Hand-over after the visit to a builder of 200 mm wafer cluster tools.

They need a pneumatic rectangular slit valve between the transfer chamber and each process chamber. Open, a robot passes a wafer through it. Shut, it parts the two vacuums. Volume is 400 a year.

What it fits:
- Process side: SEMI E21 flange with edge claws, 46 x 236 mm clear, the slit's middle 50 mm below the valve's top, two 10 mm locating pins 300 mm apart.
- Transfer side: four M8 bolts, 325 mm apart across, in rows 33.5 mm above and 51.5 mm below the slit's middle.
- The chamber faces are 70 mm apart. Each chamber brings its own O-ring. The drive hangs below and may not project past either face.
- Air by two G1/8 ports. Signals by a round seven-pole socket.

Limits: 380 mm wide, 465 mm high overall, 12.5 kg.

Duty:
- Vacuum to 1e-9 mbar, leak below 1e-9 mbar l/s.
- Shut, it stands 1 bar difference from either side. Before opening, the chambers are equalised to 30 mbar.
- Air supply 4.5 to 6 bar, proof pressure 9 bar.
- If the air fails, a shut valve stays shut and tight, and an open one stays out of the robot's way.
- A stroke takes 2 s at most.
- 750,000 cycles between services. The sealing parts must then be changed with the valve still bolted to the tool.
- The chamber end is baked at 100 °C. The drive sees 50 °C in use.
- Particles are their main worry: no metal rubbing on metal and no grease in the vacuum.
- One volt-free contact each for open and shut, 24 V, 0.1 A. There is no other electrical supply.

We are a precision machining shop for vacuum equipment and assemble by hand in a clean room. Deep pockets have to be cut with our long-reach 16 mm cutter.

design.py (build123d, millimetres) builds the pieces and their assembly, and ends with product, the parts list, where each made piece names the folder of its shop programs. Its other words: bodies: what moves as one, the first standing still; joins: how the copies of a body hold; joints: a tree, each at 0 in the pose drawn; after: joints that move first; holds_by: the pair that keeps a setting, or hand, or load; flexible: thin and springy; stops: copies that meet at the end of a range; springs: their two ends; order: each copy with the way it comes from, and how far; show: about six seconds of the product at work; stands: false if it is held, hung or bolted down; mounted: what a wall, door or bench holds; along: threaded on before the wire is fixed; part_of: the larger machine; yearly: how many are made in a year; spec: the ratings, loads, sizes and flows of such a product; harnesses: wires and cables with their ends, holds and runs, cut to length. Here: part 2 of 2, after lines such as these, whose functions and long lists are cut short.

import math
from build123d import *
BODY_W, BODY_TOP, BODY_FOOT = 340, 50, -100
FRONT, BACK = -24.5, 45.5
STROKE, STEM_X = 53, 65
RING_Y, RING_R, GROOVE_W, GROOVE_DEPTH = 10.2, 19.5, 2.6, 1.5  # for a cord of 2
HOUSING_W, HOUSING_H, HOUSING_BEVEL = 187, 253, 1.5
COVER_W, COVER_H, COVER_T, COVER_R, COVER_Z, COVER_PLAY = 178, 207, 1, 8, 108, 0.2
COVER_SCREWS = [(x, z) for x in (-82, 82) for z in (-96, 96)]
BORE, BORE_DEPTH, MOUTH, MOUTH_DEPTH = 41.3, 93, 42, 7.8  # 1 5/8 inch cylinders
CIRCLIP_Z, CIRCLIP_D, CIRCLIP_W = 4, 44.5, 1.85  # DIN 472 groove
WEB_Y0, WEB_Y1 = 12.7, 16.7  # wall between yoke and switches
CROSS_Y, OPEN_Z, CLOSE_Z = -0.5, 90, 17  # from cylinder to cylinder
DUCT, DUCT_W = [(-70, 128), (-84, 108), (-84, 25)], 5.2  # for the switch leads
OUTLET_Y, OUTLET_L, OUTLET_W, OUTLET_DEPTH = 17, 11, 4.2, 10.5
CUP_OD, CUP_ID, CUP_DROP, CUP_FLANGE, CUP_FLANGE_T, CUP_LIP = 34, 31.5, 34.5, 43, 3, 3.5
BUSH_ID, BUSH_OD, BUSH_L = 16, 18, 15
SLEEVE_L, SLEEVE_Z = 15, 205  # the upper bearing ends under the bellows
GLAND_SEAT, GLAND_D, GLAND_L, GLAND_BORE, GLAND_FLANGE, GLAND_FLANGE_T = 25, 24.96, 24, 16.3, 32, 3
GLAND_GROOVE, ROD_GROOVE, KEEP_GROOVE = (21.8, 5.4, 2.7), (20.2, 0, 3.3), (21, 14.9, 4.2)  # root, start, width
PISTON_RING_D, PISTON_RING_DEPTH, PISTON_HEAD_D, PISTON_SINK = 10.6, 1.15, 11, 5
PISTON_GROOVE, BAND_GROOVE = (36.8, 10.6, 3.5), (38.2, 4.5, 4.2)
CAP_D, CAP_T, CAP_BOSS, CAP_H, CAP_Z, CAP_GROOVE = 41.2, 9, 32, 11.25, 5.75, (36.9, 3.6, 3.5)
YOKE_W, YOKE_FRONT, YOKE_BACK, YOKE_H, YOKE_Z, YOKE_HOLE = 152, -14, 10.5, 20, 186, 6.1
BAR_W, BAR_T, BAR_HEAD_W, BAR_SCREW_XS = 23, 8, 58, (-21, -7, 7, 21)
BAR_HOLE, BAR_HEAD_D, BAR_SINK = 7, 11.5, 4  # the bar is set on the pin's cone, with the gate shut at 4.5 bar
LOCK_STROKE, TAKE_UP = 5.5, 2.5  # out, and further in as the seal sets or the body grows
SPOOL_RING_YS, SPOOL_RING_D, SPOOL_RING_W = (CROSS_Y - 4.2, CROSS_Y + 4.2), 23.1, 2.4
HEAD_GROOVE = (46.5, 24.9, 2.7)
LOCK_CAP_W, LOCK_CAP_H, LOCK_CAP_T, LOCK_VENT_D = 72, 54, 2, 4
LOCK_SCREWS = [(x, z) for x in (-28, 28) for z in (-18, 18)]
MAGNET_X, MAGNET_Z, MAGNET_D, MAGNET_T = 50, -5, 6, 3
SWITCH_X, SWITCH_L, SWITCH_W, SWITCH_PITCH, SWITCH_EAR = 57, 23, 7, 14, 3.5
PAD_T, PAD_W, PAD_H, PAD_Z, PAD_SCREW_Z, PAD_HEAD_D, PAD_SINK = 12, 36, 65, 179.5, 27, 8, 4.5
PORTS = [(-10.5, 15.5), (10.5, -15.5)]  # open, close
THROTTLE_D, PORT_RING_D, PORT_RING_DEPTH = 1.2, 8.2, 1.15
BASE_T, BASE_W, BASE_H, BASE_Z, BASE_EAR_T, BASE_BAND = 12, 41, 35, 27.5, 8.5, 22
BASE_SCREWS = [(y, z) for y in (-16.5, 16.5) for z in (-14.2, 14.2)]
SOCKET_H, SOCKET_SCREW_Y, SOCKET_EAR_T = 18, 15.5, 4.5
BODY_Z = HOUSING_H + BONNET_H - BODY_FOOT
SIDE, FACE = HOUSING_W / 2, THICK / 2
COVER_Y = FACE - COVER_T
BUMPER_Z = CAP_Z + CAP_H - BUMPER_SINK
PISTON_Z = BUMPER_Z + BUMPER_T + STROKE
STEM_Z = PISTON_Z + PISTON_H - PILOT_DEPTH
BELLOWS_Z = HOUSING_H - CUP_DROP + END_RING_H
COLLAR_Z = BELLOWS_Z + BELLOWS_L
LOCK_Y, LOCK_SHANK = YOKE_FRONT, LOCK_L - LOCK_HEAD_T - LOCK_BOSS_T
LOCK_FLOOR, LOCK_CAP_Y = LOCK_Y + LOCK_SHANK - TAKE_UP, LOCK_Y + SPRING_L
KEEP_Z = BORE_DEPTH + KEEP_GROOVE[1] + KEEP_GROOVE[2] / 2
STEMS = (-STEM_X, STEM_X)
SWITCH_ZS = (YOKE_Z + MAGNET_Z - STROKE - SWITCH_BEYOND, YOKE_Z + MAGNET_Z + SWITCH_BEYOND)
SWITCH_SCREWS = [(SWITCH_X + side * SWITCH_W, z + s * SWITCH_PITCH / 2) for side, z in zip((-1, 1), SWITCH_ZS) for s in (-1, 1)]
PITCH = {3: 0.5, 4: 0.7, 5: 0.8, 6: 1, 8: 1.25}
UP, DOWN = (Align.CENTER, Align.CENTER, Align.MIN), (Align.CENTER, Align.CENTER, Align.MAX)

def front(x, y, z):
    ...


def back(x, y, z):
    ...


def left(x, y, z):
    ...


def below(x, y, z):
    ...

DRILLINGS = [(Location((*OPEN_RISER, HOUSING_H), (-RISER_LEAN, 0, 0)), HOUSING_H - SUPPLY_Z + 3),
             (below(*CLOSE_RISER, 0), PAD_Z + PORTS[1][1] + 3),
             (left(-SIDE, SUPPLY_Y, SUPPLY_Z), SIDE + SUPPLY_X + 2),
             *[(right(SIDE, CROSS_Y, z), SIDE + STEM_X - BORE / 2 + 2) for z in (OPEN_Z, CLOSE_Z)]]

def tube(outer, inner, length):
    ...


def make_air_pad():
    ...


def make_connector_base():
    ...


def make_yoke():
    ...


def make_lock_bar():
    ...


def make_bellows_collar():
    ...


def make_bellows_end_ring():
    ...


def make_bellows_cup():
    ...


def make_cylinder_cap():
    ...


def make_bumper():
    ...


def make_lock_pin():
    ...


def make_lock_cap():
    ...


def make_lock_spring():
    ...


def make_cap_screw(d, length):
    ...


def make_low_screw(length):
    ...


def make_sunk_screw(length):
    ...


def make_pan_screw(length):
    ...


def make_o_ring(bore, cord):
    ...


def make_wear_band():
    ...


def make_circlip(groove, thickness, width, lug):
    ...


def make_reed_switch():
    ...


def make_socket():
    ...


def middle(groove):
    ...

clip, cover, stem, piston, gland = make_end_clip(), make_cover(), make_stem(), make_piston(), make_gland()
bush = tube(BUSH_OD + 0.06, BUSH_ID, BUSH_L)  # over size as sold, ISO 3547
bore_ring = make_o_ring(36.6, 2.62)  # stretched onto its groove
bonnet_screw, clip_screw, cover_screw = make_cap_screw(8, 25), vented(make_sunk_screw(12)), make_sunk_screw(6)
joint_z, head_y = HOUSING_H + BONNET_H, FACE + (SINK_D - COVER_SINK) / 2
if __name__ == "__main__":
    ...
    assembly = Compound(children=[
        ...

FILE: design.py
        *[Location((x, 0, COLLAR_Z)) * make_bellows_collar() for x in STEMS],  # Bellows collar
        *[Location((x, 0, HOUSING_H - CUP_DROP)) * make_bellows_end_ring() for x in STEMS],  # Bellows end ring
        *[Location((x, 0, HOUSING_H)) * make_bellows_cup() for x in STEMS],  # Bellows cup
        *[Location((x, 0, HOUSING_H + CUP_FLANGE_T + GROOVE_DEPTH / 2)) * make_o_ring(34, 2) for x in STEMS],  # Cup O-ring
        *[Location((x, 0, BORE_DEPTH + GLAND_L - BUSH_L)) * bush for x in STEMS],  # Bush
        *[Location((x, 0, SLEEVE_Z)) * tube(BUSH_OD + 0.08, BUSH_ID, SLEEVE_L) for x in STEMS],  # Guide sleeve
        *[Location((x, 0, BORE_DEPTH)) * gland for x in STEMS],  # Gland
        *[front(x, -COVER_Y, KEEP_Z) * make_sunk_screw(12) for x in STEMS],  # Gland screw
        *[Location((x, 0, BORE_DEPTH + middle(GLAND_GROOVE))) * make_o_ring(21.5, 2) for x in STEMS],  # Gland O-ring
        *[Location((x, 0, BORE_DEPTH + middle(ROD_GROOVE))) * make_o_ring(15.5, 2.5) for x in STEMS],  # Rod seal
        *[Location((x, 0, PISTON_Z)) * piston for x in STEMS],  # Piston
        *[Location((x, 0, STEM_Z - PISTON_RING_DEPTH / 2)) * make_o_ring(7.5, 1.5) for x in STEMS],  # Piston O-ring
        *[below(x, 0, PISTON_Z + PISTON_SINK) * make_cap_screw(6, 16) for x in STEMS],  # Piston screw
        *[Location((x, 0, PISTON_Z + middle(PISTON_GROOVE))) * bore_ring for x in STEMS],  # Piston seal
        *[Location((x, 0, PISTON_Z + middle(BAND_GROOVE) - 2)) * make_wear_band() for x in STEMS],  # Wear band
        *[Location((x, 0, CAP_Z)) * make_cylinder_cap() for x in STEMS],  # Cylinder cap
        *[Location((x, 0, CAP_Z + middle(CAP_GROOVE))) * bore_ring for x in STEMS],  # Cap O-ring
        *[Location((x, 0, BUMPER_Z)) * make_bumper() for x in STEMS],  # Bumper
        *[Location((x, 0, CIRCLIP_Z)) * make_circlip(CIRCLIP_D, 1.75, 4.1, 5.9) for x in STEMS],  # Cap circlip
        Location((0, 0, YOKE_Z)) * make_yoke(),  # Yoke-1
        *[front(x, YOKE_FRONT, YOKE_Z) * make_cap_screw(6, 20) for x in STEMS],  # Yoke screw
        front(MAGNET_X, YOKE_BACK, YOKE_Z + MAGNET_Z) * Cylinder(MAGNET_D / 2, MAGNET_T, align=UP),  # Magnet-1
        front(0, YOKE_FRONT, YOKE_Z) * make_lock_bar(),  # Lock bar-1
        *[front(x, YOKE_FRONT - BAR_T + BAR_SINK, YOKE_Z) * make_low_screw(16) for x in BAR_SCREW_XS],  # Bar screw
        back(0, LOCK_Y, OPEN_Z) * make_lock_pin(),  # Lock pin-1
        *[back(0, y, OPEN_Z) * make_o_ring(20, 1.8) for y in SPOOL_RING_YS],  # Spool seal
        back(0, LOCK_Y + middle(HEAD_GROOVE), OPEN_Z) * make_o_ring(46.3, 2),  # Lock piston seal-1
        back(0, LOCK_Y, OPEN_Z) * make_lock_spring(),  # Lock spring-1
        back(0, LOCK_CAP_Y, OPEN_Z) * make_lock_cap(),  # Lock cap-1
        *[back(x, LOCK_CAP_Y + LOCK_CAP_T, OPEN_Z + z) * make_sunk_screw(12) for x, z in LOCK_SCREWS],  # Lock cap screw
        *[back(SWITCH_X, WEB_Y1, z) * Rot(0, 0, turn) * make_reed_switch() for z, turn in zip(SWITCH_ZS, (180, 0))],  # Reed switch
        *[back(x, WEB_Y1 + SWITCH_EAR, z) * make_pan_screw(8) for x, z in SWITCH_SCREWS],  # Switch screw
        Location((-SIDE, 0, PAD_Z)) * make_air_pad(),  # Air pad-1
        *[left(-SIDE - PORT_RING_DEPTH / 2, y, PAD_Z + z) * make_o_ring(5, 1.5) for y, z in PORTS],  # Pad O-ring
        *[left(PAD_SINK - SIDE - PAD_T, 0, PAD_Z + s * PAD_SCREW_Z) * make_cap_screw(4, 16) for s in (-1, 1)],  # Pad screw
        Location((-SIDE, 0, BASE_Z)) * make_connector_base(),  # Connector base-1
        *[left(-SIDE - BASE_EAR_T, y, BASE_Z + z) * make_pan_screw(14) for y, z in BASE_SCREWS],  # Base screw
        left(-SIDE - BASE_T, 0, BASE_Z) * make_socket(),  # Socket-1
        *[left(-SIDE - BASE_T - SOCKET_EAR_T, s * SOCKET_SCREW_Y, BASE_Z) * make_pan_screw(12) for s in (-1, 1)],  # Socket screw
        front(0, -COVER_Y, COVER_Z) * cover,  # Cover-1
        back(0, COVER_Y, COVER_Z) * cover,  # Cover-2
        *[front(x, -head_y, COVER_Z + z) * cover_screw for x, z in COVER_SCREWS],  # Cover screw
        *[back(x, head_y, COVER_Z + z) * cover_screw for x, z in COVER_SCREWS],  # Cover screw
    ])


def copies(name, last, first=1):
    return [f"{name}-{n}" for n in range(first, last + 1)]


def put(names, way, travel=30):
    return {"put": [names] if isinstance(names, str) else names, "from": way, "travel": travel}


def group(name, first, *steps):
    return {"group": name, "steps": [{"put": [first]}, *steps]}


def screw(name, d, length, start=0):
    return {"bought": name, "material": "stainless steel 316", "finish": "stainless steel",
            "threads": [{"male": True, "d": d, "pitch": PITCH[d], "from": [0, 0, -start], "to": [0, 0, -length]}]}


def stainless(name):
    return {"bought": name, "material": "stainless steel 316", "finish": "stainless steel"}


def fkm(name):
    return {"bought": name, "material": "rubber FKM", "finish": "black rubber"}


TOP, UNDER, FORE, AFT, PORT, STARBOARD = [0, 0, 1], [0, 0, -1], [0, -1, 0], [0, 1, 0], [-1, 0, 0], [1, 0, 0]
ALU, STEEL = "aluminium 6061-T6", "stainless steel 316L"
MADE = {name: {"folder": name.lower().replace(" ", "_"), "material": material, "finish": finish} for name, material, finish in [
    ("Body", ALU, "polished aluminium"), ("Bonnet", ALU, "polished aluminium"), ("Gate", ALU, "aluminium"),
    ("Gate seal", "rubber FKM", "#1c3f8f rubber"), ("End clip", "stainless steel 17-4PH", "stainless steel"),
    ("Centre plate", "stainless steel 17-4PH", "stainless steel"), ("Housing", ALU, "black anodised"), ("Air pad", ALU, "black anodised"),
    ("Cover", "aluminium 5052-H32", "brushed aluminium"), ("Connector base", "acetal (POM)", "black plastic"),
    ("Stem", "stainless steel 17-4PH", "stainless steel"),
    ("Bellows", "stainless steel 17-4PH", "stainless steel"),
    ("Bellows collar", STEEL, "stainless steel"), ("Bellows cup", STEEL, "stainless steel"),
    ("Gland", ALU, "aluminium"), ("Piston", ALU, "aluminium"), ("Cylinder cap", ALU, "aluminium"),
    ("Bumper", "rubber PU", "#c9a13b rubber"), ("Yoke", ALU, "aluminium"), ("Lock cap", "stainless steel 304", "stainless steel"),
    ("Lock bar", "stainless steel 420", "stainless steel"), ("Lock pin", "stainless steel 420", "stainless steel"),
    ("Lock spring", "spring steel", "steel"), ("Bellows end ring", STEEL, "stainless steel"),
    ("Gate button", "PEEK", "#c8b99a plastic")]}
# The screws of pistons, yoke and lock bar take thread-locking compound: plain threads here
LEAD_Y = WEB_Y1 + 1.5

product = {
    "name": "Pneumatic slit valve 46 x 236",
    "yearly": 400,
    "pieces": {
        **MADE,
        "Locating pin": stainless("ISO2338 10x20"), "Bonnet dowel": stainless("ISO2338 5x16"),
        "Bonnet screw": {**stainless("ISO4762 M8x25"), "finish": "dark grey steel"},
        "Washer": stainless("small washer ISO 7092, 8.4 x 15 x 1.6"),
        "Housing screw": stainless("ISO4762 M5x20"), "Yoke screw": stainless("ISO4762 M6x20"),
        "Piston screw": stainless("ISO4762 M6x16"), "Pad screw": stainless("ISO4762 M4x16"),
        "Switch screw": stainless("ISO7045 M3x8"), "Base screw": stainless("ISO7045 M3x14"),
        "Socket screw": stainless("ISO7045 M3x12"),
        "Plug": stainless("ball expander sealing plug 5 x 5.5"),
        "Bar screw": screw("low-head socket screw DIN 7984 M6 x 16", 6, 16),
        **dict.fromkeys(("Gland screw", "Lock cap screw"), screw("countersunk cross-head screw DIN 965 M4 x 12", 4, 12, 2)),
        "Gate screw": screw("vented socket cap screw M6 x 14", 6, 14),
        "Clip screw": screw("vented countersunk cross-head screw DIN 965 M4 x 12, A4-70", 4, 12, 2),
        "Cover screw": screw("countersunk cross-head screw DIN 965 M4 x 6", 4, 6, 2),
        "Thumb screw": screw("knurled thumb screw M4 x 20, head 16 x 5", 4, 20),
        "Bonnet O-ring": fkm("O-ring FKM, cord 2, 680 round, laid in its groove"),
        "Cup O-ring": fkm("ORING 34x2"), "Gland O-ring": fkm("ORING 21.5x2"), "Rod seal": fkm("ORING 15.5x2.5"),
        "Piston seal": fkm("ORING 36.17x2.62"), "Cap O-ring": fkm("ORING 36.17x2.62"), "Pad O-ring": fkm("ORING 5x1.5"),
        "Spool seal": fkm("ORING 20x1.8"), "Lock piston seal": fkm("ORING 46x2"), "Piston O-ring": fkm("ORING 7.5x1.5"),
        "Wear band": {"bought": "slit piston guide ring 38.2 x 41.3 x 4", "material": "PTFE", "finish": "brown plastic", "flexible": True},
        "Bush": {"bought": "wrapped composite bush 16 x 18 x 15", "finish": "tin-plated steel", "grams": 6,
                 "material": "mild steel strip with sintered bronze and PTFE lining"},
        "Cap circlip": {"bought": "bore circlip DIN 472 42 x 1.75", "material": "spring steel", "finish": "blackened steel", "flexible": True},
        "Guide sleeve": {"bought": "polymer plain bearing 16 x 18 x 15, bore E10 once pressed in", "material": "PEEK",
                         "finish": "black plastic"},
        "Magnet": {"bought": "disc magnet 6 x 3, neodymium N42SH, for 150 C", "material": "magnet NdFeB", "finish": "chrome"},
        "Reed switch": {"bought": "reed sensor 23 x 14 x 6 with slotted ear and leads, normally open, 1.3 to 2.1 mT, 24 V 0.1 A",
                        "material": "PBT", "finish": "black plastic", "grams": 3},
        "Socket": {"bought": "round flange socket, 7 poles, solder cups, 250 V 10 A", "material": "PA6",
                   "finish": "black plastic", "grams": 15},
    },
    "bodies": {
        "frame": ["Body-1"],
        "gate": ["Gate-1", "Gate seal-1", "Yoke-1", "Magnet-1", "Lock bar-1", *copies("Bar screw", 4), *copies("Gate button", 10),
                 *[c for name in ("Stem", "Gate screw", "Bellows collar", "Piston", "Piston seal", "Wear band",
                                  "Piston O-ring", "Piston screw", "Yoke screw") for c in copies(name, 2)]],
        "lock": ["Lock pin-1", "Lock piston seal-1"],
    },
    "joins": [
        ["Gate seal-1", "Gate-1", "overmould"], ["Magnet-1", "Yoke-1", "glue"],  # epoxy for 120 C
        *[[button, "Gate-1", "press"] for button in copies("Gate button", 10)],
        *[[plug, "Housing-1", "press"] for plug in copies("Plug", 5)],
        *[join for n in (1, 2) for join in (
            [f"Locating pin-{n}", "Body-1", "press"], [f"Bonnet dowel-{n}", "Bonnet-1", "press"],
            [f"Bush-{n}", f"Gland-{n}", "press"], [f"Guide sleeve-{n}", "Housing-1", "press"],
            [f"Bumper-{n}", f"Cylinder cap-{n}", "glue"],
            [f"Bellows-{n}", f"Bellows end ring-{n}", "weld"],  # micro-plasma; likewise to the moving collar (see springs)
            [f"Bellows end ring-{n}", f"Bellows cup-{n}", "weld"],  # orbital butt weld, right through the wall
            [f"Bellows collar-{n}", f"Stem-{n}", "weld"])],
    ],
    "joints": [
        {"name": "gate", "type": "slide", "on": "frame", "moves": "gate", "at": [0, 0, YOKE_Z], "axis": UNDER,
         "range": [0, STROKE], "after": {"lock": LOCK_STROKE}, "holds_by": ["Lock pin-1", "Lock bar-1"]},
        {"name": "lock", "type": "slide", "on": "frame", "moves": "lock", "at": [0, LOCK_Y, OPEN_Z], "axis": AFT,
         "range": [0, LOCK_STROKE]},
    ],
    "stops": [
        {"joint": "gate", "at": 0, "between": ["Gate seal-1", "Body-1"]},
        {"joint": "gate", "at": STROKE, "between": ["Piston-1", "Bumper-1"]},
        {"joint": "lock", "at": 0, "between": ["Lock pin-1", "Lock bar-1"]},
        {"joint": "lock", "at": LOCK_STROKE, "between": ["Lock pin-1", "Lock cap-1"]},
    ],
    "springs": [
        {"copy": "Lock spring-1", "from": ["lock", [0, LOCK_Y, OPEN_Z]], "to": ["frame", [0, LOCK_CAP_Y, OPEN_Z]]},
        *[{"copy": f"Bellows-{n}", "from": ["frame", [x, 0, BELLOWS_Z]], "to": ["gate", [x, 0, COLLAR_Z]]}
          for n, x in enumerate(STEMS, 1)],
    ],
    "harnesses": [{
        "name": "Position", "after": "Connector base-1",
        "ends": {
            **{end: {"on": f"Reed switch-{n}", "by": "lead", "at": [SWITCH_X, WEB_Y1 + 3, z + way[2] * SWITCH_L / 2], "out": way,
                     "row": PORT, "pitch": 1.5} for n, end, z, way in zip((1, 2), ("open", "shut"), SWITCH_ZS, (TOP, UNDER))},
            "socket": {"on": "Socket-1", "by": "solder", "at": [-SIDE - BASE_T + 8.5, 0, BASE_Z], "out": AFT, "row": TOP, "pitch": 2.5}},
        "holds": {"fork": {"by": "glue", "on": "Housing-1", "at": [35, LEAD_Y, sum(SWITCH_ZS) / 2], "along": PORT},
                  "loop": {"by": "tape", "on": "Housing-1", "at": [-30, LEAD_Y, 195], "along": PORT, "after": "Socket screw-2"}},
        # The bow behind the rear cover is a service loop: it lets the socket come out for soldering, and is taped down after it
        "runs": [["open", 42, "fork"], ["shut", 42, "fork"],
                 {"via": ["fork", 85, "loop", 225, [-55, LEAD_Y, 180], *[[x, LEAD_Y, z] for x, z in DUCT[:2]],
                          [DUCT[1][0], LEAD_Y, BASE_Z + 10], [-SIDE + 4, OUTLET_Y, BASE_Z], [-SIDE - 2.5, 10, BASE_Z], "socket"],
                  "cover": "twisted"}],
        "wires": [["OPEN_A", "open.1", "socket.1", "AWG26 PTFE white", 0.1], ["OPEN_B", "open.2", "socket.2", "AWG26 PTFE brown", 0.1],
                  ["SHUT_A", "shut.1", "socket.3", "AWG26 PTFE green", 0.1], ["SHUT_B", "shut.2", "socket.4", "AWG26 PTFE yellow", 0.1]],
    }],
    # The body goes on with the gate lowered; gate screws and lock bar are tightened once it is shut
    "order": [
        *[group(f"stem {n}", f"Bellows end ring-{n}", put(f"Bellows-{n}", TOP), put(f"Bellows collar-{n}", TOP),
                put(f"Stem-{n}", UNDER, 125), put(f"Bellows cup-{n}", TOP, 125)) for n in (1, 2)],
        {"put": ["Housing-1"]},
        *[put(plug, list(mouth.z_axis.direction)) for plug, (mouth, _) in zip(copies("Plug", 5), DRILLINGS)],
        put(copies("Guide sleeve", 2), TOP, 55),
        *[step for n in (1, 2) for step in (
            group(f"gland {n}", f"Gland-{n}", put(f"Bush-{n}", TOP), put(f"Rod seal-{n}", UNDER), put(f"Gland O-ring-{n}", TOP)),
            put(f"@gland {n}", UNDER, 125), put(f"Gland screw-{n}", FORE))],
        group("yoke", "Yoke-1", put("Magnet-1", AFT)), put("@yoke", FORE, 40),
        put("@stem 1", TOP, 190), put("@stem 2", TOP, 190), put(copies("Yoke screw", 2), FORE),
        put("Lock bar-1", FORE), put(copies("Bar screw", 4), FORE), put("Spool seal-1", AFT, 35), put("Spool seal-2", AFT),
        group("lock", "Lock pin-1", put("Lock piston seal-1", AFT)), put("@lock", AFT, 50),
        put("Lock spring-1", AFT, 45), put("Lock cap-1", AFT), put(copies("Lock cap screw", 4), AFT),
        *[step for n in (1, 2) for step in (
            group(f"piston {n}", f"Piston-{n}", put(f"Piston seal-{n}", TOP), put(f"Wear band-{n}", UNDER), put(f"Piston O-ring-{n}", TOP)),
            put(f"@piston {n}", UNDER, 95), put(f"Piston screw-{n}", UNDER, 100),
            group(f"cap {n}", f"Cylinder cap-{n}", put(f"Cap O-ring-{n}", UNDER), put(f"Bumper-{n}", TOP)),
            put(f"@cap {n}", UNDER), put(f"Cap circlip-{n}", UNDER))],
        put(copies("Cup O-ring", 2), TOP, 90), group("bonnet", "Bonnet-1", put(copies("Bonnet dowel", 2), TOP)),
        put("@bonnet", TOP, 90), put(copies("Housing screw", 4), TOP), put("Bonnet O-ring-1", TOP, 80),
        group("gate", "Gate-1", put("Gate seal-1", TOP, 70), put(copies("Gate button", 10), AFT)),
        put("@gate", TOP), put(copies("Gate screw", 2), FORE),
        group("body", "Body-1", put(copies("Locating pin", 2), AFT), put([*copies("End clip", 2), "Centre plate-1"], FORE),
              put(copies("Clip screw", 6), FORE)),
        put("@body", TOP, 150), put(copies("Washer", 8), UNDER), put(copies("Bonnet screw", 8), UNDER, 40),
        {"put": copies("Thumb screw", 2), "path": [[0, 0, -22], [0, -30, 0]]},
        put(copies("Reed switch", 2), AFT), put(copies("Switch screw", 4), AFT),
        put("Connector base-1", PORT), put(copies("Base screw", 4), PORT), put("Socket-1", PORT), put(copies("Socket screw", 2), PORT),
        put(copies("Pad O-ring", 2), PORT), put("Air pad-1", PORT), put(copies("Pad screw", 2), PORT),
        put("Cover-1", FORE), put(copies("Cover screw", 4), FORE), put("Cover-2", AFT), put(copies("Cover screw", 8, 5), AFT),
    ],
    "show": [{"move": {"lock": LOCK_STROKE}, "seconds": 0.5}, {"move": {"gate": STROKE}, "seconds": 1.5},
             {"move": {"gate": STROKE}, "seconds": 2}, {"move": {"gate": 0}, "seconds": 1.5}, {"move": {"lock": 0}, "seconds": 0.5}],
    "stands": False, "mounted": ["Body-1"], "part_of": "wafer cluster tool",
    "spec": {
        "mates": [["Body-1", "slit 200", [0, BACK, BODY_Z], AFT], ["Air pad-1", "G1/8"]],
        "vacuum": ["Body-1", "Bonnet-1", "Gate-1", "Gate seal-1", "Centre plate-1", "Bonnet O-ring-1", *copies("Clip screw", 6),
                   *copies("Gate button", 10),
                   *[c for name in ("Bellows", "Bellows cup", "Bellows collar", "Bellows end ring", "Cup O-ring", "Stem",
                                    "Gate screw", "End clip") for c in copies(name, 2)]],
        "mbar": 1e-9, "bake_c": 120, "wafer": 200, "volts": 24, "size": [BODY_W, None, BODY_Z + BODY_TOP], "grams": 11200,
        "work": [{"drive": "gate", "by": "fluid", "out": "gate", "travel": STROKE, "newtons": 1100, "rated": 1206}],  # at 4.5 bar
        "loads": [{"on": "Gate-1", "newtons": 1730, "way": way, "at": [0, 0, BODY_Z]} for way in (FORE, AFT)]  # 1.2 bar
        + [{"in": "Housing-1", "bar": 10}],
        "flows": [
            {"of": "vacuum", "bar": 1.2, "in": [0, BACK - 2, BODY_Z], "out": [0, FRONT + 2, BODY_Z],
             "open": {"lock": LOCK_STROKE, "gate": STROKE}, "shut": {"gate": 0}, "bore": 46},
            *[{"of": "air", "bar": 6, "in": [2 - SIDE - PAD_T, y, PAD_Z + z], "out": [STEM_X + 18, 0, room], "bore": 1, **valve}
              for (y, z), room, valve in zip(PORTS, (OPEN_Z, PISTON_Z - 20), ({"open": {"lock": LOCK_STROKE}, "shut": {"lock": 0}}, {}))]],
    },
}
